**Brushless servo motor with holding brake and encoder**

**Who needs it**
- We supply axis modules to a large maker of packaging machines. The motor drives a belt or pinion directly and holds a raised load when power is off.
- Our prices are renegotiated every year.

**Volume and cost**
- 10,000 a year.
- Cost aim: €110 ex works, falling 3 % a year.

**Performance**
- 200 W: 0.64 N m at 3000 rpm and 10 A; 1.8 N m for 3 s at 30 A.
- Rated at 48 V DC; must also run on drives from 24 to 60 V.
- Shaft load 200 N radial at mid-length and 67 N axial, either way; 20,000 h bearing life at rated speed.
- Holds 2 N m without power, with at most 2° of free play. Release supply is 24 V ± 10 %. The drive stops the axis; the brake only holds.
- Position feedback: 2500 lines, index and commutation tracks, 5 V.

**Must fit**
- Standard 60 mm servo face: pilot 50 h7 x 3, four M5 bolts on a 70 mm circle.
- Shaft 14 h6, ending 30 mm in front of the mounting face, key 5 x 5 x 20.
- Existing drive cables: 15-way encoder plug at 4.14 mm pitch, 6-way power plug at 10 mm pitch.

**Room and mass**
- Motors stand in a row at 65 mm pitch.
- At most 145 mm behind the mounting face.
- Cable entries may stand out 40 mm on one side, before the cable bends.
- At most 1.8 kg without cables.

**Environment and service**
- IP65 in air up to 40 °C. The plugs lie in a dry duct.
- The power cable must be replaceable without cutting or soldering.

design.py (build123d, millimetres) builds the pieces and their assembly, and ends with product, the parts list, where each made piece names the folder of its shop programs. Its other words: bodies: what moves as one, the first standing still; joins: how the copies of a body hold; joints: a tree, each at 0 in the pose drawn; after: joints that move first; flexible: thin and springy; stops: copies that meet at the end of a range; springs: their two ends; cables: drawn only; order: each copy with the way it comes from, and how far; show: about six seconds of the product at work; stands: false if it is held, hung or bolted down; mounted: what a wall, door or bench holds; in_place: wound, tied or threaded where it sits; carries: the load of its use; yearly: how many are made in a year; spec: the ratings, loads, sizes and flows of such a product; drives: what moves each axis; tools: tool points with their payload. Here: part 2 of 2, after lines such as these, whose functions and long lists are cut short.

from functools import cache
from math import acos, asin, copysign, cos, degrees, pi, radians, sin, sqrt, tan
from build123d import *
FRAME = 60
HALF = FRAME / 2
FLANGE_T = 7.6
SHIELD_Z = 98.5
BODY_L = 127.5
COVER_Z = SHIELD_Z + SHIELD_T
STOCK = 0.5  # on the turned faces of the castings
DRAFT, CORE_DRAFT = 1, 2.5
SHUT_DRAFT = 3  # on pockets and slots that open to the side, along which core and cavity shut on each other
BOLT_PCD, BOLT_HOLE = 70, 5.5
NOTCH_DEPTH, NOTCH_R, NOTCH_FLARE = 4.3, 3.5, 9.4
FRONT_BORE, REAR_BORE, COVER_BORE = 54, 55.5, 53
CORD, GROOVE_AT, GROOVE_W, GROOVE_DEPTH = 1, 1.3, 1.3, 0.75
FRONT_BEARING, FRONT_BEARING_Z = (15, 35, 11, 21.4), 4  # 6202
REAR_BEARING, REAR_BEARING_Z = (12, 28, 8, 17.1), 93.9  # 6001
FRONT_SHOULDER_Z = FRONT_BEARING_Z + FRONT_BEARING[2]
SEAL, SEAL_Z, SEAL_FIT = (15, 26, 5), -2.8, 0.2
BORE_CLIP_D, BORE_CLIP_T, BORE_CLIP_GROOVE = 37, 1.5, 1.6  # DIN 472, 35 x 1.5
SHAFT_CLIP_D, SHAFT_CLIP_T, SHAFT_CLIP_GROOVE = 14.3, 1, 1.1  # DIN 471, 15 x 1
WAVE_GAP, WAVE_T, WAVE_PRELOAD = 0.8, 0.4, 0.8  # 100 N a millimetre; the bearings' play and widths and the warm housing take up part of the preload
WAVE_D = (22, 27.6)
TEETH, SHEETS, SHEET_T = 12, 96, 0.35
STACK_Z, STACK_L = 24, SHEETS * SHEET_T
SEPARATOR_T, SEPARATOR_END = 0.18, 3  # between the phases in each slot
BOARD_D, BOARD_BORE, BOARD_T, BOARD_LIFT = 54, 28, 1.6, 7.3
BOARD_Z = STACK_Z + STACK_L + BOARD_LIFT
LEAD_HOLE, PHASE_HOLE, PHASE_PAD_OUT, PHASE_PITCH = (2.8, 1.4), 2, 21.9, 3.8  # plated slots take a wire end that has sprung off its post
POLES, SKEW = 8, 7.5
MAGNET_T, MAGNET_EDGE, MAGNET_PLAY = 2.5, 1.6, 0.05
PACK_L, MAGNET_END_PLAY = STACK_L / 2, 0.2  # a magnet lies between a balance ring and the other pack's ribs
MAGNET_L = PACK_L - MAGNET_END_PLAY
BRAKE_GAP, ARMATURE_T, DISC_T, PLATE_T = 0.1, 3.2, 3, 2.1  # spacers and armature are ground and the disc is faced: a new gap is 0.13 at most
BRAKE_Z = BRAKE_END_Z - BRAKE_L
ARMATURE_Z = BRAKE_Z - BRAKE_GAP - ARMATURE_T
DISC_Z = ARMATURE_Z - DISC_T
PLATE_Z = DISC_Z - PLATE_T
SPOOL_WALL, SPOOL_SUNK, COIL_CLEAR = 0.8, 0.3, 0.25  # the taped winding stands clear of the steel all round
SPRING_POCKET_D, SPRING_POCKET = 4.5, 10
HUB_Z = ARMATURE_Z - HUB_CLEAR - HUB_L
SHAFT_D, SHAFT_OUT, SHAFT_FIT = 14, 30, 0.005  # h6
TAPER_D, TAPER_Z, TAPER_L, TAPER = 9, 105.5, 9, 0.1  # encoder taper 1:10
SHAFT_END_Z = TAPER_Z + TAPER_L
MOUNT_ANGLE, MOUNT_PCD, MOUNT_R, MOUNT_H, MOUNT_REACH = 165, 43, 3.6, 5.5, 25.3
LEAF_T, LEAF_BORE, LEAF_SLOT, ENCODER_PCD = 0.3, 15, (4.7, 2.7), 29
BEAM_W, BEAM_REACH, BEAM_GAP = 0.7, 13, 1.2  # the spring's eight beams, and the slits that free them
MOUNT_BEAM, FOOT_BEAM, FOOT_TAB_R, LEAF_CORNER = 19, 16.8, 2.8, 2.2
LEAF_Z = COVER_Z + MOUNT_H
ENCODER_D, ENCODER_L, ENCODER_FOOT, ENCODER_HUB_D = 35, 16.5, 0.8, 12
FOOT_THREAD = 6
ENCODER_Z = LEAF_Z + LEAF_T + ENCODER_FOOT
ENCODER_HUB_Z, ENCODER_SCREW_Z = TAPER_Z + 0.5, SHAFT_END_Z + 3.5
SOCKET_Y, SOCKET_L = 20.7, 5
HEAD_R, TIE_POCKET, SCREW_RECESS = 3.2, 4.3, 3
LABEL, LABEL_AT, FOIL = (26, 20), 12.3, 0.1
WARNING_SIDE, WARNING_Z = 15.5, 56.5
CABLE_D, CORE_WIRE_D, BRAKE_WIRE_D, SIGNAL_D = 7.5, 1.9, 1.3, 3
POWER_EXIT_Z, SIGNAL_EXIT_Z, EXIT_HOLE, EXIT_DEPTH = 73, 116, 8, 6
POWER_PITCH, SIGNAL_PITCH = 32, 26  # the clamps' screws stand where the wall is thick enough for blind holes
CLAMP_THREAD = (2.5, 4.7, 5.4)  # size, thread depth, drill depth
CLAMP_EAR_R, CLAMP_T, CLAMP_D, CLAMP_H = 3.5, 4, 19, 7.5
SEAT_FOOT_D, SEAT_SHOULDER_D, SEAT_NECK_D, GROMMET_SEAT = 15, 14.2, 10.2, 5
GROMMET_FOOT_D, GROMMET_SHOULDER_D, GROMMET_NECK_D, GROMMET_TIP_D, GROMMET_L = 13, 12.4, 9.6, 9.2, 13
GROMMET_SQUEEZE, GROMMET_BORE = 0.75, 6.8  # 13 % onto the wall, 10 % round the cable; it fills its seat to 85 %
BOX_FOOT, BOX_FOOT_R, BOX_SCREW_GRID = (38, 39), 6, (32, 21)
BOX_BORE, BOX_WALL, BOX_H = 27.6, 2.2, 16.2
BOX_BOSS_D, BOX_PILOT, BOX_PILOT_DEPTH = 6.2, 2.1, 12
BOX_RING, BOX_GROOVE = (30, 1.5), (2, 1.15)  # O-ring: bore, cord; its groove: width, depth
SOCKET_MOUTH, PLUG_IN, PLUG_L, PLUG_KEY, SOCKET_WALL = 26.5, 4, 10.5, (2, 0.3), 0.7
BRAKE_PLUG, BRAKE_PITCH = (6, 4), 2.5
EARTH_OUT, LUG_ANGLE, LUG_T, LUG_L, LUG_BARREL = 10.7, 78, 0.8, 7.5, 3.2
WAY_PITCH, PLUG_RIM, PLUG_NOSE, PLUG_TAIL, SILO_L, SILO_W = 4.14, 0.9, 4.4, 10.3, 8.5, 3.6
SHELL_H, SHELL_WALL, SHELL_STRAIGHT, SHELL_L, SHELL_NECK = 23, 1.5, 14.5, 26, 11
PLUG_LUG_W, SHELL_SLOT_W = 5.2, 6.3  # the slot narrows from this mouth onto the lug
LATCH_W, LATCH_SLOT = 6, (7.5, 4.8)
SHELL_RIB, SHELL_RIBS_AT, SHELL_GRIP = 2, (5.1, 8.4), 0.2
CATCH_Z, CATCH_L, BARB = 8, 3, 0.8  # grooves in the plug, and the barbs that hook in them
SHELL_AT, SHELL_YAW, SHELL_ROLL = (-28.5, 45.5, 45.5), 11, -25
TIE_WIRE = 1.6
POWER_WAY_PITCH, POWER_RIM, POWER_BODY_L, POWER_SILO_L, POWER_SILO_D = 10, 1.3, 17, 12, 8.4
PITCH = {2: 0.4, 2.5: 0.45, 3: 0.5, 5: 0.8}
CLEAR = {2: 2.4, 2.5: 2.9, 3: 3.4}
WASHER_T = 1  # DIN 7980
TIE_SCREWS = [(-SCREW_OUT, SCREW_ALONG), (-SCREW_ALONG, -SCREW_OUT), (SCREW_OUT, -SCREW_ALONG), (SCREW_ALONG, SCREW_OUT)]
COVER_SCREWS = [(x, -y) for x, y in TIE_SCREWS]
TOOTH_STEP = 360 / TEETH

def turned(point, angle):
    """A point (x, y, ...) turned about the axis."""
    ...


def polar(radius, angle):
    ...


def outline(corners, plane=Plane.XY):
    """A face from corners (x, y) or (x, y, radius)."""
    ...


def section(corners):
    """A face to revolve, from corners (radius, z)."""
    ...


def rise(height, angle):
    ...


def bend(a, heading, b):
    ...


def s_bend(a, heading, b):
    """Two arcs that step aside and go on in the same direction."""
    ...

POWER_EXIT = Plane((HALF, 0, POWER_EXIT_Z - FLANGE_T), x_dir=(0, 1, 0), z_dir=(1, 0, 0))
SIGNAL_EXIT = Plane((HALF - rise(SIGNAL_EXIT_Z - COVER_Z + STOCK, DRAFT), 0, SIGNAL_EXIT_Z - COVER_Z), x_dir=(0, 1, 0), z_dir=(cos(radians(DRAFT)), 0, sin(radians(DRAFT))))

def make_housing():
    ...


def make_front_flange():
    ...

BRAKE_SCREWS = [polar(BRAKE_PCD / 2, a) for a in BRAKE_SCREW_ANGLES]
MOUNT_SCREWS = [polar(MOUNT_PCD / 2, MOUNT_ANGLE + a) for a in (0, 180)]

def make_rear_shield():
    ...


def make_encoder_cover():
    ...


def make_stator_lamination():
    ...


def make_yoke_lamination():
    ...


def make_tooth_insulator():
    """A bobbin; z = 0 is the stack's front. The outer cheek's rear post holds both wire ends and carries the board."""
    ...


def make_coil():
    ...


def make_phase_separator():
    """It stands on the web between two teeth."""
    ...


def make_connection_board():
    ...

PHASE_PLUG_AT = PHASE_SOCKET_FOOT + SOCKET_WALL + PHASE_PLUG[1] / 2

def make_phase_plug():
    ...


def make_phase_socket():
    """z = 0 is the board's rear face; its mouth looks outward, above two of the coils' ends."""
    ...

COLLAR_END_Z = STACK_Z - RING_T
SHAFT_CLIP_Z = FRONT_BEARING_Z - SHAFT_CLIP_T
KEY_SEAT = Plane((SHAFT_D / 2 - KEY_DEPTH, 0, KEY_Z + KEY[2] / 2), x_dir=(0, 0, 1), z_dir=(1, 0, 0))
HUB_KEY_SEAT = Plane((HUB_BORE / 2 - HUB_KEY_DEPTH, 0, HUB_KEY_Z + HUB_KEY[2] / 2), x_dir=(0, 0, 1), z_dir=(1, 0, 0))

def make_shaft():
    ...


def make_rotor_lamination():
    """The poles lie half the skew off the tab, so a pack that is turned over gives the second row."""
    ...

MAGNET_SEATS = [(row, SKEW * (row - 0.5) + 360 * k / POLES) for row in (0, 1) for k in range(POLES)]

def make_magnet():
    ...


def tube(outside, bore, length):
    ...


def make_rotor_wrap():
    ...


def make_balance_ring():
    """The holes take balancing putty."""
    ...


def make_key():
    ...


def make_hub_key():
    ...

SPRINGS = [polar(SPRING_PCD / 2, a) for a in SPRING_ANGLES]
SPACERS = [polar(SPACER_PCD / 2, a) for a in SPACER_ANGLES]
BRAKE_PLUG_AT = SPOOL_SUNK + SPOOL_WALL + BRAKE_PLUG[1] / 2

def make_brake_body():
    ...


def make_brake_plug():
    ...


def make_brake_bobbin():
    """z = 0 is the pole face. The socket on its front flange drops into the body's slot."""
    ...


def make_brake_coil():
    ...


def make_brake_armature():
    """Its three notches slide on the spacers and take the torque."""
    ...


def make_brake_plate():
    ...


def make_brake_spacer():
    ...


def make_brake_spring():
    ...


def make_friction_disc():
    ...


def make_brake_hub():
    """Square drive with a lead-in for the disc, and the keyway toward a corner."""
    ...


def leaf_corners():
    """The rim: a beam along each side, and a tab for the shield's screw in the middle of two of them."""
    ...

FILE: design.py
def leaf_slits():
    """One behind each beam; two of them also go round the tabs for the encoder's feet."""
    end, inside, tip = BEAM_GAP / 2 - 0.1, FOOT_BEAM - BEAM_GAP, ENCODER_PCD / 2 - FOOT_TAB_R
    straight = [(x, y * BEAM_REACH, end) for x, y in ((MOUNT_BEAM, -1), (MOUNT_BEAM, 1), (MOUNT_BEAM - BEAM_GAP, 1), (MOUNT_BEAM - BEAM_GAP, -1))]
    half = [(FOOT_TAB_R + BEAM_GAP, tip - BEAM_GAP, 2 + BEAM_GAP), (FOOT_TAB_R + BEAM_GAP, inside, 0.6), (BEAM_REACH, inside, end), (BEAM_REACH, FOOT_BEAM, end),
            (FOOT_TAB_R, FOOT_BEAM, 0.6), (FOOT_TAB_R, tip, 2)]
    round_tab = half + [(-x, y, r) for x, y, r in reversed(half)]
    return [[turned(c, angle) for c in slit] for slit in (straight, round_tab) for angle in (0, 180)]


def make_encoder_spring():
    """A cross flexure without preload. A stiff middle frame hangs from the shield on four beams and carries the encoder on four
    across them: soft sideways (under 90 N/mm) and along the axis, stiff against turning. The slots let the encoder be timed to the winding."""
    with BuildPart() as leaf:
        extrude(outline(leaf_corners()), amount=LEAF_T)
        for slit in leaf_slits():
            extrude(outline(slit), amount=LEAF_T, mode=Mode.SUBTRACT)
        Hole(LEAF_BORE / 2)
        with GridLocations(0, ENCODER_PCD, 1, 2):
            Hole(CLEAR[2] / 2)
        with BuildSketch():
            with GridLocations(MOUNT_PCD, 0, 2, 1):
                SlotOverall(*LEAF_SLOT, rotation=90)
        extrude(amount=LEAF_T, mode=Mode.SUBTRACT)
    return leaf.part


ENCODER_FEET = [polar(ENCODER_PCD / 2, MOUNT_ANGLE + a) for a in (90, 270)]
SOCKET_AT = SIGNAL_EXIT_Z - ENCODER_Z


def make_encoder_body():
    with BuildPart() as body:
        add(tube(ENCODER_D, ENCODER_HUB_D + 0.2, ENCODER_L))
        chamfer(body.edges().filter_by(GeomType.CIRCLE).group_by(Axis.Z)[-1].sort_by(SortBy.RADIUS)[-1], 1)
        with BuildSketch():
            with Locations(*ENCODER_FEET):
                Circle(2.5)
        extrude(amount=-ENCODER_FOOT)
        with Locations(*[(x, y, -ENCODER_FOOT) for x, y in ENCODER_FEET]):
            Cylinder(1, FOOT_THREAD, align=(Align.CENTER, Align.CENTER, Align.MIN), mode=Mode.SUBTRACT)
        # keyed socket, open along the rim
        with Locations((-SOCKET_L / 2, SOCKET_Y - 0.7, SOCKET_AT)):
            Box(SOCKET_L, 7, 13)
        with Locations((-2, SOCKET_Y, SOCKET_AT)):
            Box(4, 4, 11.4, mode=Mode.SUBTRACT)
        with Locations((-2, SOCKET_Y + 2.2, SOCKET_AT)):
            Box(4, 0.4, 3, mode=Mode.SUBTRACT)
    return body.part


def make_encoder_hub():
    start, end = TAPER_D / 2 - TAPER * (ENCODER_HUB_Z - TAPER_Z) / 2, TAPER_D / 2 - TAPER * (TAPER_L + 0.5) / 2
    floor, seat, top = SHAFT_END_Z + 0.5 - ENCODER_HUB_Z, ENCODER_SCREW_Z - ENCODER_HUB_Z, ENCODER_Z + ENCODER_L - ENCODER_HUB_Z
    with BuildPart() as hub:
        revolve(section([(start, 0), (ENCODER_HUB_D / 2, 0), (ENCODER_HUB_D / 2, top), (3.2, top), (3.2, seat), (CLEAR[3] / 2, seat), (CLEAR[3] / 2, floor), (end, floor)]), Axis.Z)
    return hub.part


def make_signal_plug():
    with BuildPart() as plug:
        Box(6, 4, 11.4)
        with Locations((0, 2.2, 0)):
            Box(6, 0.4, 3)
    return plug.part


# ======================================================================== cable exits and plugs

def clamp_corners(pitch):
    """An oval flange: tangents from the boss to the ears."""
    lean = (CLAMP_D / 2 - CLAMP_EAR_R) / (pitch / 2)
    long, short = CLAMP_D / 2 / lean, CLAMP_D / 2 / sqrt(1 - lean ** 2)
    return [(long, 0, CLAMP_EAR_R), (0, short, CLAMP_D / 2), (-long, 0, CLAMP_EAR_R), (0, -short, CLAMP_D / 2)]


def cable_clamp(pitch):
    hole = CLEAR[CLAMP_THREAD[0]] / 2
    with BuildPart() as clamp:
        extrude(outline(clamp_corners(pitch)), amount=CLAMP_T, taper=DRAFT)
        revolve(section([(0, CLAMP_T), (CLAMP_D / 2 - 0.3, CLAMP_T), (CLAMP_D / 2 - 0.5, CLAMP_H, 1.5), (0, CLAMP_H)]), Axis.Z)
        revolve(section([(0, 0), (SEAT_FOOT_D / 2, 0), (SEAT_SHOULDER_D / 2, GROMMET_SEAT, 0.5), (SEAT_NECK_D / 2, GROMMET_SEAT),
                         (SEAT_NECK_D / 2 + 0.1, CLAMP_H), (0, CLAMP_H)]), Axis.Z, mode=Mode.SUBTRACT)
        with GridLocations(pitch, 0, 2, 1):
            Cone(hole, hole + rise(CLAMP_T, DRAFT), CLAMP_T, align=(Align.CENTER, Align.CENTER, Align.MIN), mode=Mode.SUBTRACT)
    return clamp.part


def make_power_clamp():
    return cable_clamp(POWER_PITCH)


def make_signal_clamp():
    return cable_clamp(SIGNAL_PITCH)


def make_grommet():
    """Its cone is taller than the clamp's seat and its bore narrower than the cable, so it seals both and takes the cable's pull.
    The seat is wider than the cone, which leaves the rubber room to bulge."""
    shoulder = GROMMET_SEAT + GROMMET_SQUEEZE
    with BuildPart() as grommet:
        revolve(section([(GROMMET_BORE / 2, 0), (GROMMET_FOOT_D / 2, 0), (GROMMET_SHOULDER_D / 2, shoulder), (GROMMET_NECK_D / 2, shoulder),
                         (GROMMET_TIP_D / 2, GROMMET_L), (CABLE_D / 2, GROMMET_L), (GROMMET_BORE / 2, shoulder)]), Axis.Z)
    return grommet.part


def make_terminal_box():
    """A drum on a foot, sealed to the housing by an O-ring; its top carries the power cable's grommet and clamp."""
    bore, ceiling, ring = BOX_BORE / 2, BOX_H - BOX_WALL, sum(BOX_RING) / 2
    (width, depth), hole = BOX_GROOVE, CLEAR[CLAMP_THREAD[0]] / 2
    upright = (Align.CENTER, Align.CENTER, Align.MIN)
    with BuildPart() as box:
        with BuildSketch():
            RectangleRounded(*BOX_FOOT, BOX_FOOT_R)
        extrude(amount=CLAMP_T, taper=DRAFT)
        with BuildSketch(Plane.XY.offset(CLAMP_T)):
            Circle(bore + BOX_WALL)
            SlotCenterToCenter(POWER_PITCH, BOX_BOSS_D, rotation=90)
        extrude(amount=BOX_H - CLAMP_T, taper=DRAFT)
        revolve(section([(0, 0), (bore, 0), (bore - rise(ceiling, DRAFT), ceiling, 1), (EXIT_HOLE / 2, ceiling), (EXIT_HOLE / 2 + 0.05, BOX_H), (0, BOX_H)]), Axis.Z, mode=Mode.SUBTRACT)
        revolve(section([(ring - width / 2 - 0.03, 0), (ring + width / 2 + 0.03, 0), (ring + width / 2, depth), (ring - width / 2, depth)]), Axis.Z, mode=Mode.SUBTRACT)
        with GridLocations(*BOX_SCREW_GRID, 2, 2):
            Cone(hole, hole + rise(CLAMP_T, DRAFT), CLAMP_T, align=upright, mode=Mode.SUBTRACT)
        with Locations((0, 0, BOX_H - BOX_PILOT_DEPTH)), GridLocations(0, POWER_PITCH, 1, 2):
            Cone(BOX_PILOT / 2 - rise(BOX_PILOT_DEPTH, DRAFT / 2), BOX_PILOT / 2, BOX_PILOT_DEPTH, align=upright, mode=Mode.SUBTRACT)
    return box.part


PLUG_H = 3 * WAY_PITCH + PLUG_RIM
PLUG_W = 5 * WAY_PITCH + PLUG_RIM
SHELL_W = PLUG_W + 2 * SHELL_WALL


def make_encoder_plug():
    """z = 0 is the backshell's mouth."""
    latch = [(0, 3.5), (4.2, 1.5), (6.8, -1.4), (7.8, -1.2), (7.8, -0.4), (8.8, -1), (8.8, -3), (6.4, -3.2), (3.4, 0.2), (0, 1.6)]
    with BuildPart() as plug:
        with BuildSketch(Plane.XY.offset(-PLUG_NOSE)):
            Rectangle(PLUG_W, PLUG_H)
        extrude(amount=PLUG_NOSE + PLUG_TAIL)
        with BuildSketch(Plane.XY.offset(-PLUG_NOSE)):
            with GridLocations(WAY_PITCH, WAY_PITCH, 5, 3):
                RectangleRounded(SILO_W, SILO_W, 0.6)
                Circle(1.1, mode=Mode.SUBTRACT)
        extrude(amount=-SILO_L)
        # latch with its guard, side lugs, grooves
        extrude(outline([(-PLUG_H / 2 - out, z) for out, z in latch], Plane.YZ), amount=LATCH_W / 2, both=True)
        with Locations((0, -PLUG_H / 2 - 1.4, -2)):
            Box(LATCH_W, 2.8, 3.2)
        Box(SHELL_W, PLUG_LUG_W, PLUG_TAIL, align=(Align.CENTER, Align.CENTER, Align.MIN))
        with Locations((0, 0, CATCH_Z - CATCH_L / 2)), GridLocations(0, PLUG_H, 1, 2):
            Box(PLUG_W, 2 * (BARB + 0.1), CATCH_L, mode=Mode.SUBTRACT)
    return plug.part


def make_power_plug():
    """z = 0 is its back, where the cable enters; a latch stands on each narrow side."""
    width, height = (ways * POWER_WAY_PITCH + POWER_RIM for ways in (3, 2))
    latch = [(0, -8), (1.6, -8), (1.6, -2), (3, -2), (3, -21), (1.6, -23), (0.6, -20.5), (1.6, -20), (1.6, -11), (0, -11)]
    with BuildPart() as plug:
        with BuildSketch():
            RectangleRounded(width, height, 0.8)
        extrude(amount=-POWER_BODY_L)
        with BuildSketch(Plane.XY.offset(-POWER_BODY_L)):
            with GridLocations(POWER_WAY_PITCH, POWER_WAY_PITCH, 3, 2):
                Circle(POWER_SILO_D / 2)
                Circle(POWER_SILO_D / 2 - 0.8, mode=Mode.SUBTRACT)
        extrude(amount=-POWER_SILO_L)
        for side in (1, -1):
            extrude(outline([(side * (width / 2 + out), z) for out, z in latch], Plane.XZ), amount=LATCH_W / 2, both=True)
    return plug.part


def shell_body(wall):
    """The hood, or with a wall the room inside it."""
    high, neck, end = SHELL_H / 2 - wall, SHELL_NECK / 2 - wall * 0.6, SHELL_L - wall
    wide, knee = SHELL_W / 2 - wall, SHELL_STRAIGHT - wall / 4
    with BuildPart() as hood:
        loft([outline([(x * (wide - rise(z, 0.5)), y * h, 2 - wall if wall else 0.8) for x, y in ((1, 1), (-1, 1), (-1, -1), (1, -1))], Plane.XY.offset(z))
              for z, h in ((0, high), (knee, high - rise(knee, 0.5)), (end, neck))], ruled=True)
    return hood.part


def shell_slots():
    """Slots in the mouth for the plug's lugs and latch."""
    with BuildPart() as slots:
        with BuildSketch():
            Rectangle(SHELL_W + 2 * SHELL_WALL, SHELL_SLOT_W)
        extrude(amount=PLUG_TAIL, taper=SHUT_DRAFT)
        with BuildSketch():
            with GridLocations(0, SHELL_H, 1, 2):
                Rectangle(LATCH_SLOT[0], 3 * SHELL_WALL)
        extrude(amount=LATCH_SLOT[1], taper=SHUT_DRAFT)
    return slots.part


def shell_room():
    """All that the core forms: the room less the barbed ribs, the slots, and the hole that grips the cable."""
    with BuildPart() as room:
        add(shell_body(SHELL_WALL - 0.15))
        face, reach = PLUG_H / 2, SHELL_H / 2
        # each rib's edge, as (z, how far it reaches into the plug): lead-in, grip, barb with a square back, grip
        edge = [(0, -0.4), (1, SHELL_GRIP), (CATCH_Z - CATCH_L, SHELL_GRIP), (CATCH_Z - 1.2, BARB), (CATCH_Z - 0.1, BARB), (CATCH_Z - 0.1, SHELL_GRIP), (SHELL_L, SHELL_GRIP)]
        for x in (way * out for out in SHELL_RIBS_AT for way in (1, -1)):
            for side in (1, -1):
                rib = [(side * reach, 0), *((side * (face - into), z) for z, into in edge), (side * reach, SHELL_L)]
                extrude(outline(rib, Plane.YZ.offset(x)), amount=SHELL_RIB / 2, both=True, mode=Mode.SUBTRACT)
        add(shell_slots())
        with Locations((0, 0, SHELL_L - 1)):
            Cylinder(CABLE_D / 2 - SHELL_GRIP, 2)
    return room.part


def make_backshell():
    with BuildPart() as shell:
        add(shell_body(0))
        add(shell_room(), mode=Mode.SUBTRACT)
    return shell.part


def make_earth_lug():
    with BuildPart() as lug:
        with BuildSketch():
            Circle(2.8)
            Rectangle(3, 5, align=(Align.CENTER, Align.MAX))
            Circle(1.6, mode=Mode.SUBTRACT)
        extrude(amount=-LUG_T)
        with BuildSketch(Plane.XZ.offset(4)):
            with Locations((0, -LUG_BARREL / 2)):
                Circle(LUG_BARREL / 2)
                Circle(CORE_WIRE_D / 2, mode=Mode.SUBTRACT)
        extrude(amount=LUG_L - 4)
    return lug.part


def make_rating_label():
    with BuildPart() as label:
        with BuildSketch():
            RectangleRounded(*LABEL, 1.5)
        extrude(amount=FOIL)
    return label.part


def make_warning_label():
    with BuildPart() as label:
        extrude(outline([(*polar(WARNING_SIDE / sqrt(3), 90 + 120 * k), 0.6) for k in range(3)]), amount=FOIL)
    return label.part


# ======================================================================== standard parts

def shank(d, length):
    return [(0, -length), (0.38 * d, -length), (d / 2, 0.12 * d - length), (d / 2, 0)]


def cap_screw(d, length):
    """ISO 4762, with a knurled head."""
    head, key = {2.5: (4.5, 2), 3: (5.5, 2.5)}[d]
    with BuildPart() as screw:
        revolve(section([*shank(d, length), (head / 2, 0), (head / 2, 0.9 * d), (0.45 * head, d), (0, d)]), Axis.Z)
        with BuildSketch(Plane.XY.offset(d)):
            RegularPolygon(key / 2, 6, major_radius=False)
        extrude(amount=-0.55 * d, mode=Mode.SUBTRACT)
        with BuildSketch(Plane.XY.offset(0.15 * d)):
            with PolarLocations(head / 2, 20):
                Rectangle(0.2, 0.2, rotation=45)
        extrude(amount=d, mode=Mode.SUBTRACT)
    return screw.part


def pan_screw(d, length):
    """ISO 7045, with a cross recess."""
    head, high = {2: (4, 1.6), 2.5: (5, 2.1), 3: (5.6, 2.4)}[d]
    with BuildPart() as screw:
        revolve(section([*shank(d, length), (head / 2, 0), (head / 2, high, 0.55 * high), (0, high)]), Axis.Z)
        for plane in (Plane.XZ, Plane.YZ):
            extrude(outline([(-d / 2, high), (-d / 8, 0.35 * high), (d / 8, 0.35 * high), (d / 2, high)], plane), amount=d / 10, both=True, mode=Mode.SUBTRACT)
    return screw.part


def button_screw(length):
    """ISO 7380 M2.5."""
    with BuildPart() as screw:
        revolve(section([*shank(2.5, length), (2.35, 0), (2.35, 0.6, 0.6), (1, 1.4), (0, 1.4)]), Axis.Z)
        with BuildSketch(Plane.XY.offset(1.4)):
            RegularPolygon(1.5 / 2, 6, major_radius=False)
        extrude(amount=-1, mode=Mode.SUBTRACT)
    return screw.part


def tapping_screw(length):
    """Pan head, 2.5 across its thread, which it forms itself."""
    with BuildPart() as screw:
        revolve(section([(0, -length), (0.25, -length), (1.25, 2 - length), (1.25, 0), (2.4, 0), (2.4, 2.1, 1.1), (0, 2.1)]), Axis.Z)
        for plane in (Plane.XZ, Plane.YZ):
            extrude(outline([(-1.25, 2.1), (-0.3, 0.7), (0.3, 0.7), (1.25, 2.1)], plane), amount=0.25, both=True, mode=Mode.SUBTRACT)
    return screw.part


def make_lock_washer():
    """DIN 7980, pressed flat."""
    with BuildPart() as washer:
        add(tube(5.6, 3.1, WASHER_T))
        Box(3, 0.2, 2 * WASHER_T, align=(Align.MIN, Align.CENTER, Align.CENTER), mode=Mode.SUBTRACT)
    return washer.part


def inner_ring(bore, outside, width, ring):
    return tube(ring, bore, width)


def outer_ring(bore, outside, width, ring):
    with BuildPart() as outer:
        add(tube(outside, ring + 0.55, width))
        chamfer(outer.edges().filter_by(GeomType.CIRCLE).group_by(SortBy.RADIUS)[-1], 0.3)
    return outer.part


def circlip(groove, back, lug, thickness, way):
    """DIN 471 (way 1, on a shaft) or DIN 472 (way -1, in a bore): widest opposite its two eyes."""
    seat, free = (groove / 2, 0), (groove / 2 + way * back * 3 / 4, -way * back / 4)
    eye = groove / 2 + way * lug / 2
    with BuildPart() as clip:
        with BuildSketch():
            for (radius, y), mode in zip((free, seat)[::way], (Mode.ADD, Mode.SUBTRACT)):
                with Locations((0, y)):
                    Circle(radius, mode=mode)
            spread = degrees(asin((lug / 2 + 0.5) / eye))
            with PolarLocations(eye - way * 0.01, 2, 90 - spread, 4 * spread):
                Circle(lug / 2 - 0.03)
                Circle(lug / 5, mode=Mode.SUBTRACT)
            Rectangle(lug / 2 + 0.5, groove, align=(Align.CENTER, Align.MIN), mode=Mode.SUBTRACT)
        extrude(amount=thickness)
    return clip.part


def make_wave_washer():
    """Three waves, which stand higher than their gap by the preload."""
    swing, steps = (WAVE_GAP + WAVE_PRELOAD - WAVE_T) / 2, 24
    rims = [Edge.make_spline([Vector(*polar(d / 2, 360 * k / steps), (WAVE_GAP - WAVE_T) / 2 + swing * cos(6 * pi * k / steps)) for k in range(steps)], periodic=True) for d in WAVE_D]
    with BuildPart() as washer:
        add(Solid.extrude(Face.make_surface_from_curves(*rims), (0, 0, WAVE_T)))
    return washer.part


def make_shaft_seal():
    bore, outside, width = SEAL[0] / 2, (SEAL[1] + SEAL_FIT) / 2, SEAL[2]
    with BuildPart() as seal:
        revolve(section([(bore + 0.3, 0), (outside - 0.3, 0), (outside, 0.3), (outside, width), (outside - 1.4, width), (outside - 1.4, 1.4), (bore + 1.6, 1.4),
                         (bore + 1.6, width - 0.6), (bore + 0.4, width - 0.6), (bore - 0.25, width - 1.4), (bore + 0.6, 1.6)]), Axis.Z)
    return seal.part


def o_ring(bore):
    with BuildPart() as ring:
        Torus(bore / 2 - GROOVE_DEPTH + CORD / 2, CORD / 2)
    return ring.part


def make_box_ring():
    with BuildPart() as ring:
        Torus(sum(BOX_RING) / 2, BOX_RING[1] / 2)
    return ring.part


# ======================================================================== assembly

MOTOR = Pos(0, 0, HALF) * Plane.YZ.location
FORWARD = Rot(180, 0, 0)


def at(z, xy=(0, 0), angle=0):
    return MOTOR * Pos(*xy, z) * Rot(0, 0, angle)


def point(x, y, z):
    """A point given about the motor's axis, in the product's frame."""
    return (z, x, y + HALF)


BOX = at(FLANGE_T) * POWER_EXIT.location
EXITS = [BOX * Pos(0, 0, BOX_H) * Rot(0, 0, 90), at(COVER_Z) * SIGNAL_EXIT.location]
LUG = BOX * Pos(EARTH_OUT, 0) * Rot(0, 0, LUG_ANGLE) * FORWARD
PHASE_PLUG_Z, BRAKE_PLUG_Z = BOARD_Z + BOARD_T + PHASE_PLUG_AT, BRAKE_Z + BRAKE_PLUG_AT
SHELL = Pos(*SHELL_AT) * Rot(0, 0, SHELL_YAW) * Rot(SHELL_ROLL, 0, 0) * Plane.YZ.location
SHELL_AXIS = Plane(SHELL).z_dir
RING_AT = GROOVE_AT + GROOVE_W / 2

POWER_WAY = [(82.5, 100, 40.5), (74, 117, 44), (48, 125, 40), (9.5, 106, 43.5), (-11.5, 107.5, 47.5), (-24, 110.5, 45), (-38, 119, 32)]
SIGNAL_WAY = [(102.5, 70, 25), (69.5, 73.5, 15), (26.5, 53, 20), (-19, 38, 16.5), (-39.5, 61, 12), (-26.5, 92.5, 18.5), (9.5, 98.5, 39.5),
              (22.5, 102, 39.5), (74, 101, 60), (99.5, 66.5, 71.5), (90, 45, 68.5), (60, 37, 56.5), (27.5, 45, 49.5)]
POWER_PLUG_AIM, POWER_PLUG_ROLL = Vector(-0.4, 0.5, -0.75).normalized(), 76
POWER_PLUG = Plane(POWER_WAY[-1], x_dir=POWER_PLUG_AIM.cross(Vector(0, 0, 1)), z_dir=-POWER_PLUG_AIM).location * Rot(0, 0, POWER_PLUG_ROLL)

if __name__ == "__main__":
    stator_sheet, yoke_sheet, rotor_sheet = make_stator_lamination(), make_yoke_lamination(), make_rotor_lamination()
    insulator, coil, separator = make_tooth_insulator(), make_coil(), make_phase_separator()
    magnet, balance_ring, spring, spacer = make_magnet(), make_balance_ring(), make_brake_spring(), make_brake_spacer()
    grommet, washer = make_grommet(), make_lock_washer()
    tie_screw, cover_screw, clamp_screw, gland_screw = cap_screw(3, 12), pan_screw(3, 35), pan_screw(2.5, 8), tapping_screw(12)
    plate_screw, brake_screw, foot_screw = button_screw(12), cap_screw(2.5, 10), pan_screw(2, 5)
    tie_seats = [at(NOTCH_DEPTH, xy) * FORWARD for xy in TIE_SCREWS] + [at(COVER_Z, xy) for xy in TIE_SCREWS]
    earth_seat = BOX * Pos(EARTH_OUT, 0, LUG_T)
    cover_top = at(COVER_Z + LABEL_AT, (0, HALF - rise(LABEL_AT + STOCK, DRAFT))) * Rot(DRAFT - 90, 0, 0)

    assembly = Compound(children=[
        at(FLANGE_T) * make_housing(),  # Housing-1
        at(0) * make_front_flange(),  # Front flange-1
        at(SHIELD_Z) * make_rear_shield(),  # Rear shield-1
        at(COVER_Z) * make_encoder_cover(),  # Encoder cover-1
        *[seat * washer for seat in [*tie_seats, earth_seat]],  # Lock washer
        *[seat * Pos(0, 0, WASHER_T) * tie_screw for seat in tie_seats],  # Tie screw
        *[at(BODY_L - SCREW_RECESS, xy) * cover_screw for xy in COVER_SCREWS],  # Cover screw
        at(FLANGE_T + RING_AT) * o_ring(FRONT_BORE),  # Front O-ring-1
        at(SHIELD_Z - RING_AT) * o_ring(REAR_BORE),  # Rear O-ring-1
        at(COVER_Z + RING_AT) * o_ring(COVER_BORE),  # Cover O-ring-1
        at(SEAL_Z) * make_shaft_seal(),  # Shaft seal-1

        *[at(STACK_Z + k * SHEET_T) * stator_sheet for k in range(SHEETS)],  # Stator lamination
        *[at(STACK_Z + k * SHEET_T) * yoke_sheet for k in range(SHEETS)],  # Yoke lamination
        *[at(STACK_Z, angle=k * TOOTH_STEP) * insulator for k in range(TEETH)],  # Tooth insulator
        *[at(STACK_Z, angle=k * TOOTH_STEP) * coil for k in range(TEETH)],  # Coil
        *[at(STACK_Z, angle=(k + 0.5) * TOOTH_STEP) * separator for k in range(TEETH)],  # Phase separator
        at(BOARD_Z) * make_connection_board(),  # Connection board-1
        at(BOARD_Z + BOARD_T) * make_phase_socket(),  # Phase socket-1

        at(0) * make_shaft(),  # Shaft-1
        at(0) * KEY_SEAT.location * make_key(),  # Key-1
        at(COLLAR_END_Z) * balance_ring,  # Balance ring-1
        at(STACK_Z + STACK_L) * balance_ring,  # Balance ring-2
        *[at(STACK_Z + k * SHEET_T) * rotor_sheet for k in range(SHEETS // 2)],  # Rotor lamination
        *[at(STACK_Z + (k + 1) * SHEET_T) * FORWARD * rotor_sheet for k in range(SHEETS // 2, SHEETS)],  # Rotor lamination
        *[at(STACK_Z + row * PACK_L + MAGNET_END_PLAY / 2, angle=angle) * magnet for row, angle in MAGNET_SEATS],  # Magnet
        at(STACK_Z) * make_rotor_wrap(),  # Rotor wrap-1
        at(FRONT_BEARING_Z) * inner_ring(*FRONT_BEARING),  # Front bearing inner-1
        at(FRONT_BEARING_Z) * outer_ring(*FRONT_BEARING),  # Front bearing outer-1
        at(FRONT_SHOULDER_Z) * circlip(BORE_CLIP_D, 3.4, 5.4, BORE_CLIP_T, -1),  # Bore circlip-1
        at(SHAFT_CLIP_Z) * circlip(SHAFT_CLIP_D, 2.2, 3.6, SHAFT_CLIP_T, 1),  # Shaft circlip-1
        at(REAR_BEARING_Z) * inner_ring(*REAR_BEARING),  # Rear bearing inner-1
        at(REAR_BEARING_Z) * outer_ring(*REAR_BEARING),  # Rear bearing outer-1
        at(REAR_BEARING_Z + REAR_BEARING[2]) * make_wave_washer(),  # Wave washer-1

        at(0) * HUB_KEY_SEAT.location * make_hub_key(),  # Hub key-1
        at(HUB_Z) * make_brake_hub(),  # Brake hub-1
        at(DISC_Z) * make_friction_disc(),  # Friction disc-1
        at(BRAKE_Z) * make_brake_body(),  # Brake body-1
        at(BRAKE_Z) * make_brake_bobbin(),  # Brake bobbin-1
        at(BRAKE_Z + SPOOL_SUNK + SPOOL_WALL) * make_brake_coil(),  # Brake coil-1
        *[at(BRAKE_Z - BRAKE_GAP, xy) * spring for xy in SPRINGS],  # Brake spring
        at(ARMATURE_Z) * make_brake_armature(),  # Brake armature-1
        *[at(DISC_Z, xy) * spacer for xy in SPACERS],  # Brake spacer
        at(PLATE_Z) * make_brake_plate(),  # Brake plate-1
        *[at(PLATE_Z, xy) * FORWARD * plate_screw for xy in SPACERS],  # Plate screw
        *[at(COVER_Z, xy) * brake_screw for xy in BRAKE_SCREWS],  # Brake screw

        at(PHASE_PLUG_Z) * make_phase_plug(),  # Phase plug-1
        at(BRAKE_PLUG_Z) * make_brake_plug(),  # Brake plug-1

        LUG * make_earth_lug(),  # Earth lug-1
        earth_seat * Pos(0, 0, WASHER_T) * pan_screw(3, 6),  # Earth screw-1
        BOX * make_terminal_box(),  # Terminal box-1
        BOX * Pos(0, 0, BOX_GROOVE[1] / 2) * make_box_ring(),  # Box O-ring-1
        *[BOX * place * Pos(0, 0, CLAMP_T) * clamp_screw for place in GridLocations(*BOX_SCREW_GRID, 2, 2)],  # Box screw

        at(LEAF_Z, angle=MOUNT_ANGLE) * make_encoder_spring(),  # Encoder spring-1
        at(ENCODER_Z) * make_encoder_body(),  # Encoder body-1
        at(ENCODER_HUB_Z) * make_encoder_hub(),  # Encoder hub-1
        at(ENCODER_SCREW_Z) * cap_screw(3, 10),  # Hub screw-1
        *[at(LEAF_Z, xy) * FORWARD * foot_screw for xy in ENCODER_FEET],  # Encoder screw
        *[at(LEAF_Z + LEAF_T, xy) * clamp_screw for xy in MOUNT_SCREWS],  # Spring screw
        at(SIGNAL_EXIT_Z, (-1, SOCKET_Y)) * make_signal_plug(),  # Signal plug-1

        *[place * grommet for place in EXITS],  # Grommet
        EXITS[0] * make_power_clamp(),  # Power clamp-1
        EXITS[1] * make_signal_clamp(),  # Signal clamp-1
        *[EXITS[0] * Pos(side * POWER_PITCH / 2, 0, CLAMP_T) * gland_screw for side in (1, -1)],  # Gland screw
        *[EXITS[1] * Pos(side * SIGNAL_PITCH / 2, 0, CLAMP_T) * clamp_screw for side in (1, -1)],  # Clamp screw
        SHELL * make_encoder_plug(),  # Encoder plug-1
        SHELL * make_backshell(),  # Backshell-1
        POWER_PLUG * make_power_plug(),  # Power plug-1
        cover_top * make_rating_label(),  # Rating label-1
        Pos(WARNING_Z, -4, FRAME) * make_warning_label(),  # Warning label-1
    ])


# ======================================================================== product

def copies(name, last, first=1):
    return [f"{name}-{k}" for k in range(first, last + 1)]


def made(folder, material, finish):
    return {"folder": folder, "material": material, "finish": finish}


def cable(d, finish, *spans):
    """A cable along lines and curves, with a point and its direction at least every two diameters of a bend."""
    through = []
    for span in spans:
        count = 1 if span.geom_type == GeomType.LINE else max(3, round(span.length / (2 * d)))
        through += [["frame", [round(v, 2) for v in span @ (k / count)], [round(v, 3) for v in span % (k / count)]] for k in range(bool(through), count + 1)]
    return {"d": d, "finish": finish, "through": through}


def line(a, b):
    return Edge.make_line(a, b)


def curve(points, start, end):
    return Edge.make_spline([Vector(p) for p in points], [Vector(start).normalized(), Vector(end).normalized()], scale=False)


REARWARD, FRONTWARD, OUTWARD, INWARD, UPWARD = [1, 0, 0], [-1, 0, 0], [0, 1, 0], [0, -1, 0], [0, 0, 1]
PLUG_BACK, JACKET_END, CORE_BEND, SIGNAL_BEND = SOCKET_MOUTH - PLUG_IN + PLUG_L, HALF + BOX_H, 6, 9.2


def pigtail(place, way, aim):
    start, axis = place.position, Plane(place).z_dir
    mouth = start + axis * GROMMET_L
    return [line(start, mouth), curve([mouth, *way], axis, aim)]


def phase_lead(k, finish):
    """From the jacket, whose six cores lie side by side, to the phase plug."""
    side = k - 1
    core = point(JACKET_END, side * (CORE_WIRE_D - 0.1), POWER_EXIT_Z - 1.9 + 0.7 * abs(side))
    return cable(CORE_WIRE_D, finish, *s_bend(core, INWARD, point(PLUG_BACK, side * PHASE_PITCH, PHASE_PLUG_Z)))


def earth_lead():
    barrel, way = (LUG * Pos(0, -LUG_L, -LUG_BARREL / 2)).position, -Plane(LUG).y_dir
    rising = bend(barrel, way, barrel + (way + Vector(OUTWARD)) * CORE_BEND)
    return cable(CORE_WIRE_D, "green plastic", rising, *s_bend(rising @ 1, OUTWARD, point(JACKET_END, -1.7, POWER_EXIT_Z + 1)))


def brake_lead(side, finish):
    core = point(JACKET_END, 0.9 + side * 0.7, POWER_EXIT_Z + 1.4 - side * 0.4)
    return cable(BRAKE_WIRE_D, finish, *s_bend(core, INWARD, point(PLUG_BACK, side * BRAKE_PITCH / 2, BRAKE_PLUG_Z)))


def signal_lead():
    """From the grommet round the encoder to its plug."""
    low = -1.5
    knee = (HALF - SIGNAL_BEND, low + SIGNAL_BEND)
    start, middle, top, end = (point(*xy, SIGNAL_EXIT_Z) for xy in ((HALF, low), knee, (knee[0] - SOCKET_Y + knee[1], SOCKET_Y), (2, SOCKET_Y)))
    return cable(SIGNAL_D, "grey plastic", bend(start, INWARD, middle), bend(middle, UPWARD, top), line(top, end))


def twist_tie():
    """Two turns of wire round both pigtails."""
    upper, lower = Vector(POWER_WAY[3]), Vector(SIGNAL_WAY[6])
    loop = Plane((upper + lower) / 2, x_dir=upper - lower, z_dir=(upper - lower).cross(Vector(UPWARD)))
    radius, reach, spans = (CABLE_D + TIE_WIRE) / 2 + 0.6, (upper - lower).length / 2, []
    for k, side in enumerate((-1, 1, -1, 1)):
        start, end = (loop.from_local_coords((side * reach, side * y, (k - 2) * (TIE_WIRE + 0.1) / 2)) for y in (-radius, radius))
        spans += s_bend(spans[-1] @ 1, loop.x_dir * side, start) if spans else []
        spans.append(bend(start, loop.x_dir * side, end))
    return cable(TIE_WIRE, "#e8c020 plastic", *spans)


shell_end = Vector(SHELL_AT) + SHELL_AXIS * SHELL_L
encoder_name = "incremental optical encoder 35 mm, 2500 lines with index and commutation, 5 V 0.2 A, 1:10 taper hub"
front_bearing_name, rear_bearing_name = "BEARING 6202 2RS C3", "BEARING 6001 2RZ"
brake_coil_name = "brake coil 24 V 8.7 W, 1100 turns of 0.2, taped, on its bobbin with a keyed 2-way socket"
stator_sheets, yoke_sheets, rotor_sheets = (copies(f"{name} lamination", SHEETS) for name in ("Stator", "Yoke", "Rotor"))
rotor_packs = {"front pack": rotor_sheets[:SHEETS // 2], "rear pack": rotor_sheets[SHEETS // 2:]}
magnets, coils, insulators, separators = copies("Magnet", 2 * POLES), copies("Coil", TEETH), copies("Tooth insulator", TEETH), copies("Phase separator", TEETH)
signal_axis = list(Plane(EXITS[1]).z_dir)


def put(what, way, travel):
    return {"put": [what] if isinstance(what, str) else what, "from": way, "travel": travel}


def stacked(sheets):
    return [{"put": sheets[:1]}, *[put(sheet, REARWARD, 5) for sheet in sheets[1:]]]


product = {
    "name": "Brushless servo motor, 60 mm frame, 200 W, with brake and encoder",
    "yearly": 10000,
    "pieces": {
        "Housing": made("housing", "aluminium 6063-T6", "#20233a paint"),
        "Front flange": made("front_flange", "aluminium A380", "aluminium"),
        "Rear shield": made("rear_shield", "aluminium A380", "aluminium"),
        "Encoder cover": made("encoder_cover", "aluminium A380", "aluminium"),
        "Stator lamination": made("stator_lamination", "electrical steel M270-35A", "steel"),
        "Yoke lamination": made("yoke_lamination", "electrical steel M270-35A", "steel"),
        "Tooth insulator": made("tooth_insulator", "PPS-GF40", "#d8cdb0 plastic"),
        "Coil": {**made("coil", "copper", "copper"), "flexible": True},
        "Connection board": made("connection_board", "FR4", "green"),
        "Shaft": made("shaft", "steel C45", "steel"),
        "Rotor lamination": made("rotor_lamination", "electrical steel M270-35A", "steel"),
        "Balance ring": made("balance_ring", "aluminium 6061-T6", "aluminium"),
        "Brake body": made("brake_body", "free-cutting steel 11SMnPb30", "zinc steel"),
        "Brake armature": made("brake_armature", "steel DC01", "blackened steel"),
        "Brake plate": made("brake_plate", "steel DC01", "blackened steel"),
        "Brake spacer": made("brake_spacer", "stainless steel 304", "stainless steel"),
        "Brake spring": made("brake_spring", "spring steel", "steel"),
        "Friction disc": made("friction_disc", "bakelite", "brown plastic"),  # a fibre-filled phenolic lining
        "Brake hub": made("brake_hub", "steel C45", "steel"),
        "Encoder spring": {**made("encoder_spring", "stainless spring steel 301", "stainless steel"), "flexible": True},
        "Terminal box": made("terminal_box", "PBT-GF30 V0", "black plastic"),
        "Power clamp": made("power_clamp", "PBT-GF30 V0", "black plastic"),
        "Signal clamp": made("signal_clamp", "PBT-GF30 V0", "black plastic"),
        "Grommet": made("grommet", "rubber NBR", "black rubber"),
        "Backshell": made("backshell", "TPU", "#20233a plastic"),
        "Magnet": {"bought": f"arc magnet NdFeB N48SH 8 x {MAGNET_T} x {MAGNET_L:.1f} (+0 -0.1), nickel plated", "material": "NdFeB", "finish": "nickel", "grams": 2.3},
        "Rotor wrap": {"bought": "aramid cord 0.15 in epoxy", "material": "aramid", "finish": "#c9a227 plastic", "grams": 0.5},
        "Phase separator": {"bought": f"aramid paper strip {SEPARATOR_T}", "material": "aramid", "finish": "#efe6c8 plastic", "grams": 0.1},
        "Brake coil": {"bought": brake_coil_name, "material": "copper", "finish": "copper", "grams": 35},
        "Brake bobbin": {"bought": brake_coil_name, "material": "PBT-GF30 V0", "finish": "black plastic", "grams": 3.5},
        # both of its rings are pressed, so it has the wider clearance
        "Front bearing inner": {"bought": front_bearing_name, "material": "bearing steel 100Cr6", "finish": "steel"},
        "Front bearing outer": {"bought": front_bearing_name, "material": "bearing steel 100Cr6", "finish": "steel"},
        # its non-contact seals keep its grease off the brake, and the brake's dust from the encoder
        "Rear bearing inner": {"bought": rear_bearing_name, "material": "bearing steel 100Cr6", "finish": "steel"},
        "Rear bearing outer": {"bought": rear_bearing_name, "material": "bearing steel 100Cr6", "finish": "steel"},
        "Bore circlip": {"bought": "circlip DIN 472 35 x 1.5", "material": "spring steel", "finish": "blackened steel", "flexible": True},
        "Shaft circlip": {"bought": "circlip DIN 471 15 x 1", "material": "spring steel", "finish": "blackened steel", "flexible": True},
        "Wave washer": {"bought": "wave spring washer 22 x 27.6 x 0.4, 1.6 high, 60 N at 1", "material": "spring steel", "finish": "blackened steel", "flexible": True},
        "Shaft seal": {"bought": "radial shaft seal, rubber-cased, 15 x 26 x 5", "material": "rubber NBR", "finish": "black rubber"},
        "Front O-ring": {"bought": "ORING 52.5x1", "material": "rubber NBR"},
        "Rear O-ring": {"bought": "ORING 54x1", "material": "rubber NBR"},
        "Cover O-ring": {"bought": "ORING 51.5x1", "material": "rubber NBR"},
        "Box O-ring": {"bought": "ORING 30x1.5", "material": "rubber NBR"},
        "Key": {"bought": "parallel key DIN 6885 A 5 x 5 x 20", "material": "steel C45", "finish": "steel"},
        "Hub key": {"bought": "parallel key DIN 6885 A 3 x 3 x 6", "material": "steel C45", "finish": "steel"},
        "Encoder body": {"bought": encoder_name, "material": "PBT", "finish": "black plastic", "grams": 32,
                         "threads": [{"male": False, "d": 2, "pitch": PITCH[2], "from": [x, y, -ENCODER_FOOT], "to": [x, y, FOOT_THREAD - ENCODER_FOOT]} for x, y in ENCODER_FEET]},
        "Encoder hub": {"bought": encoder_name, "material": "brass", "finish": "brass", "grams": 10},
        "Signal plug": {"bought": "crimp plug, 14 ways, pitch 1.25, keyed", "material": "PA6", "finish": "white plastic", "grams": 0.5},
        "Encoder plug": {"bought": "plug, 15 ways, mates with Mini-Universal MATE-N-LOK, with lugs and grooves for a backshell", "material": "PA6", "finish": "#f3ece2 plastic", "grams": 7},
        "Power plug": {"bought": "latched power plug, 6 ways, pitch 10, 50 A a contact", "material": "PA6", "finish": "#f3ece2 plastic", "grams": 22},
        "Phase socket": {"bought": "right-angle board socket, 3 ways, keyed, 2 mm gold contacts, 30 A", "material": "PA6-GF30 V0", "finish": "black plastic", "grams": 1.2},
        "Phase plug": {"bought": "cable plug, 3 ways, keyed, 2 mm gold contacts, 30 A", "material": "PA6-GF30 V0", "finish": "black plastic", "grams": 1.5},
        "Brake plug": {"bought": "crimp plug, 2 ways, pitch 2.5, keyed, 3 A", "material": "PA6", "finish": "white plastic", "grams": 0.3},
        "Earth lug": {"bought": "ring terminal M3, 1.5 mm2", "material": "copper", "finish": "tin"},
        "Rating label": {"bought": "self-adhesive label 26 x 20", "material": "PET", "finish": "#e6e6ea plastic"},
        "Warning label": {"bought": "self-adhesive hot-surface label, side 15", "material": "PET", "finish": "#f0e450 plastic"},
        "Lock washer": {"bought": "spring lock washer DIN 7980 3", "material": "spring steel", "finish": "blackened steel"},
        "Tie screw": {"bought": "ISO4762 M3x12", "finish": "blackened steel"},
        # screws that have no lock washer have a locking coat to DIN 267-27, which their names leave out
        "Cover screw": {"bought": "ISO7045 M3x35", "finish": "blackened steel"},
        "Clamp screw": {"bought": "ISO7045 M2.5x8", "finish": "blackened steel"},
        "Box screw": {"bought": "ISO7045 M2.5x8", "finish": "blackened steel"},
        "Gland screw": {"bought": "TAPPING 2.5x12", "finish": "blackened steel"},
        "Plate screw": {"bought": "ISO7380 M2.5x12"},
        "Brake screw": {"bought": "ISO4762 M2.5x10"},
        "Earth screw": {"bought": "ISO7045 M3x6"},
        "Hub screw": {"bought": "ISO4762 M3x10"},
        "Encoder screw": {"bought": "ISO7045 M2x5"},
        "Spring screw": {"bought": "ISO7045 M2.5x8", "finish": "blackened steel"},
    },
    "bodies": {
        "frame": ["Housing-1"],
        # the friction disc turns with the shaft, and also slides a tenth on its hub when the brake lets go
        "rotor": ["Shaft-1", "Key-1", *copies("Balance ring", 2), *rotor_sheets, *magnets, "Rotor wrap-1", "Front bearing inner-1", "Rear bearing inner-1",
                  "Shaft circlip-1", "Hub key-1", "Brake hub-1", "Friction disc-1", "Encoder hub-1", "Hub screw-1"],
        "armature": ["Brake armature-1"],
    },
    "joins": [
        # the sheets of the star and of the rotor's two packs have a bonding varnish, and are baked on their stacking mandrels
        *[[a, b, "glue"] for stack in (stator_sheets, *rotor_packs.values()) for a, b in zip(stack, stack[1:])],
        *[[a, b, "weld"] for a, b in zip(yoke_sheets, yoke_sheets[1:])],
        *[[star, yoke, "press"] for star, yoke in zip(stator_sheets, yoke_sheets)],
        *[[sheet, "Housing-1", "press"] for sheet in yoke_sheets],
        # the wound stator is impregnated under vacuum and baked, so that varnish fills the slots and leads the heat out
        *[[coil, piece, "glue"] for coil, *pieces in zip(coils, insulators, separators) for piece in pieces],
        # each coil's two ends are stripped, tinned and soldered through the board
        *[[piece, "Connection board-1", "solder"] for piece in [*coils, "Phase socket-1"]],
        *[[piece, "Shaft-1", "press"] for piece in [*rotor_sheets, *copies("Balance ring", 2), "Key-1", "Hub key-1", "Brake hub-1", "Front bearing inner-1", "Rear bearing inner-1"]],
        *[[magnet, rotor_sheets[SHEETS // 4 + k // POLES * SHEETS // 2], "glue"] for k, magnet in enumerate(magnets)],
        *[["Rotor wrap-1", magnet, "tie"] for magnet in magnets[::POLES]],
        ["Front bearing outer-1", "Front flange-1", "press"],
        ["Shaft seal-1", "Front flange-1", "press"],
        ["Brake bobbin-1", "Brake body-1", "glue"],
        # these plugs are held by their contacts and friction locks, and pulled by hand
        ["Signal plug-1", "Encoder body-1", "press"],
        ["Phase plug-1", "Phase socket-1", "press"],
        ["Brake plug-1", "Brake bobbin-1", "press"],
        ["Backshell-1", "Encoder plug-1", "snap"],
        ["Rating label-1", "Encoder cover-1", "glue"],
        ["Warning label-1", "Housing-1", "glue"],
    ],
    "joints": [
        # the brake's coil draws the armature in, and its springs push it back
        {"name": "brake", "type": "slide", "on": "frame", "moves": "armature", "at": point(0, 0, ARMATURE_Z), "axis": REARWARD, "range": [0, BRAKE_GAP]},
        {"name": "shaft", "type": "hinge", "on": "frame", "moves": "rotor", "at": point(0, 0, FRONT_BEARING_Z), "axis": REARWARD, "after": {"brake": BRAKE_GAP}},
    ],
    "stops": [{"joint": "brake", "at": 0, "between": ["Brake armature-1", "Friction disc-1"]},
              {"joint": "brake", "at": BRAKE_GAP, "between": ["Brake armature-1", "Brake body-1"]}],
    "springs": [{"copy": f"Brake spring-{k + 1}", "from": ["frame", point(*xy, BRAKE_Z + SPRING_POCKET)], "to": ["armature", point(*xy, BRAKE_Z - BRAKE_GAP)]} for k, xy in enumerate(SPRINGS)],
    "drives": [{"joint": "shaft", "by": ["Stator lamination-20", "Magnet-1"], "rated": 0.64, "peak": 1.8, "speed": 3000 * 6, "brake": True}],
    "tools": [{"on": "Shaft-1", "at": point(0, 0, -SHAFT_OUT / 2), "payload_kg": 20}],
    "carries": [{"on": ["Shaft-1"], "newtons": 200}, {"on": ["Shaft-1"], "newtons": 67, "way": REARWARD}],
    "stands": False,
    "mounted": ["Front flange-1"],
    # Supply, all from the servo drive in its cabinet, which also has the current limit and the stop circuit:
    #   U, V, W   24 to 60 V bus, 10 A rated, 30 A peak for 3 s: power plug (50 A), three cores of 1.3 mm2, phase plug and socket (30 A),
    #             connection board, 12 coils in star
    #   earth     power plug, one core of 1.3 mm2, lug on a bare spot of the housing inside the terminal box
    #   brake     24 V, 0.36 A, from the drive's brake output with its surge diode: power plug, two cores of 0.35 mm2, brake plug, brake coil
    #   encoder   5 V, 0.2 A, and A, B, Z, U, V, W as pairs to the drive's encoder input: encoder plug, shielded cable, signal plug
    "cables": [
        cable(CABLE_D, "#2c3048 rubber", *pigtail(EXITS[0], POWER_WAY, POWER_PLUG_AIM)),
        cable(CABLE_D, "#2c3048 rubber", *pigtail(EXITS[1], [*SIGNAL_WAY, shell_end], -SHELL_AXIS), line(shell_end, Vector(SHELL_AT) + SHELL_AXIS * PLUG_TAIL)),
        *[phase_lead(k, finish) for k, finish in enumerate(("red plastic", "yellow plastic", "blue plastic"))],
        earth_lead(),
        brake_lead(1, "brown plastic"),
        brake_lead(-1, "white plastic"),
        signal_lead(),
        twist_tie(),
    ],
    "order": [
        # each bobbin is wound on a mandrel, and slid onto its tooth from outside
        *[{"group": f"pole {k + 1}", "steps": [{"put": [insulators[k]]}, {"put": [coils[k]], "in_place": "wound"}]} for k in range(TEETH)],
        {"group": "yoke", "steps": stacked(yoke_sheets)},
        {"group": "board", "steps": [{"put": ["Connection board-1"]}, put("Phase socket-1", REARWARD, 4)]},
        {"group": "stator", "steps": [
            *stacked(stator_sheets),
            *[put(f"@pole {k + 1}", [0, *polar(1, k * TOOTH_STEP)], 13) for k in range(TEETH)],
            put("@yoke", FRONTWARD, 42),
            put(separators, REARWARD, 48),
            put("@board", REARWARD, 6)]},
        *[{"group": name, "steps": stacked(sheets)} for name, sheets in rotor_packs.items()],
        {"group": "rotor", "steps": [
            {"put": ["Shaft-1"]},
            put("Balance ring-1", REARWARD, 94),
            put("@front pack", REARWARD, 92),
            put("@rear pack", REARWARD, 76),
            # the two packs' ribs are out of line, so each magnet goes straight down onto its seat
            *[put(magnet, [0, *polar(1, angle)], 5) for magnet, (_, angle) in zip(magnets, MAGNET_SEATS)],
            put("Balance ring-2", REARWARD, 62),
            {"put": ["Rotor wrap-1"], "in_place": "wound"},
            put("Hub key-1", OUTWARD, 10),
            put("Brake hub-1", REARWARD, 50)]},
        {"group": "front end", "steps": [
            {"put": ["Front flange-1"]},
            put(["Front bearing outer-1", "Front bearing inner-1"], REARWARD, 18),
            put("Bore circlip-1", REARWARD, 6),
            put("Front O-ring-1", REARWARD, 12)]},
        {"group": "housed stator", "steps": [{"put": ["Housing-1"]}, put("@stator", REARWARD, 82)]},
        {"group": "brake", "steps": [
            {"put": ["Brake body-1"]},
            put(["Brake bobbin-1", "Brake coil-1"], FRONTWARD, 14),
            put(copies("Brake spring", len(SPRINGS)), FRONTWARD, 12),
            put(copies("Brake spacer", 3), FRONTWARD, 5),
            put("Brake armature-1", FRONTWARD, 9),
            # a square mandrel, piloted in the body's bore, centres the disc and clocks it to the socket until the plate's screws are tight
            put("Friction disc-1", FRONTWARD, 6),
            put("Brake plate-1", FRONTWARD, 5),
            put(copies("Plate screw", 3), FRONTWARD, 14)]},
        {"group": "rear end", "steps": [
            {"put": ["Rear shield-1"]},
            put("Rear O-ring-1", FRONTWARD, 9),
            put("Cover O-ring-1", REARWARD, 5),
            put("Wave washer-1", FRONTWARD, 13)]},
        {"group": "encoder", "steps": [
            {"put": ["Encoder body-1", "Encoder hub-1"]},
            put("Encoder spring-1", FRONTWARD, 4),
            put(copies("Encoder screw", 2), FRONTWARD, 7)]},
        {"group": "box", "steps": [{"put": ["Terminal box-1"]}, put("Box O-ring-1", INWARD, 3)]},
        {"group": "plug", "steps": [{"put": ["Encoder plug-1"]}, put("Backshell-1", list(SHELL_AXIS), 12)]},
        # the motor is built up on its shaft, which stands in the nest, so that no pressing goes through a bearing's balls
        {"put": ["@rotor"]},
        # a sleeve through the seal's seat presses the front bearing on by its inner ring
        put("@front end", FRONTWARD, 52),
        put("Shaft circlip-1", FRONTWARD, 36),
        # guides lower the stator over the rotor, against the magnets' side pull
        put("@housed stator", REARWARD, 110),
        put(copies("Lock washer", 4), FRONTWARD, 8),
        put(copies("Tie screw", 4), FRONTWARD, 20),
        # the brake slides on without force, in sight through the window, while the shaft's key turns the hub into line with the disc
        put("@brake", REARWARD, 48),
        # a sleeve presses the inner ring to its shoulder, with the shaft standing on its output end; the shield then only slides over the outer ring
        put(["Rear bearing outer-1", "Rear bearing inner-1"], REARWARD, 22),
        put("@rear end", REARWARD, 22),
        put(copies("Lock washer", 8, 5), REARWARD, 14),
        put(copies("Tie screw", 8, 5), REARWARD, 24),
        put(copies("Brake screw", 3), REARWARD, 22),
        put("@encoder", REARWARD, 12),
        put("Hub screw-1", REARWARD, 18),
        put(copies("Spring screw", 2), REARWARD, 25),
        put("Signal plug-1", OUTWARD, 24),
        put("Encoder cover-1", REARWARD, 24),
        put(copies("Cover screw", 4), REARWARD, 40),
        # the seal goes in once the shaft has taken its last pressing, over a thin sleeve that keeps its greased lip off the keyway
        put("Shaft seal-1", FRONTWARD, 35),
        # the power cable comes ready made, with box, grommet and clamp slid back along it, and is plugged in from outside
        put(["Phase plug-1", "Brake plug-1"], OUTWARD, 10),
        put("Earth lug-1", OUTWARD, 8),
        put("Lock washer-9", OUTWARD, 8),
        put("Earth screw-1", OUTWARD, 10),
        put("@box", OUTWARD, 8),
        put(copies("Box screw", 4), OUTWARD, 22),
        put("Grommet-1", OUTWARD, 5),
        put("Power clamp-1", OUTWARD, 15),
        put(copies("Gland screw", 2), OUTWARD, 22),
        # the encoder cable is led out through its hole and takes grommet, clamp and backshell before its plug is crimped on
        put("Grommet-2", signal_axis, 5),
        put("Signal clamp-1", signal_axis, 15),
        put(copies("Clamp screw", 2), signal_axis, 18),
        put("@plug", FRONTWARD, 30),
        put("Power plug-1", list(POWER_PLUG_AIM), 10),
        put("Key-1", OUTWARD, 8),
        put(["Rating label-1", "Warning label-1"], UPWARD, 5),
    ],
    "show": [{"move": {"brake": BRAKE_GAP}, "seconds": 0.3}, {"move": {"shaft": 90}, "seconds": 0.7}, {"move": {"shaft": 180}, "seconds": 0.7},
             {"move": {"shaft": 1080}, "seconds": 2.2}, {"move": {"shaft": 0}, "seconds": 2}, {"move": {"brake": 0}, "seconds": 0.3}],
    "spec": {"grams": 1590, "volts": 48, "watts": 200, "ip": 65, "mates": [["Front flange-1", f"PCD {BOLT_PCD}"]],
             "loads": [{"joint": "shaft", "newton_metres": 2}]},
}
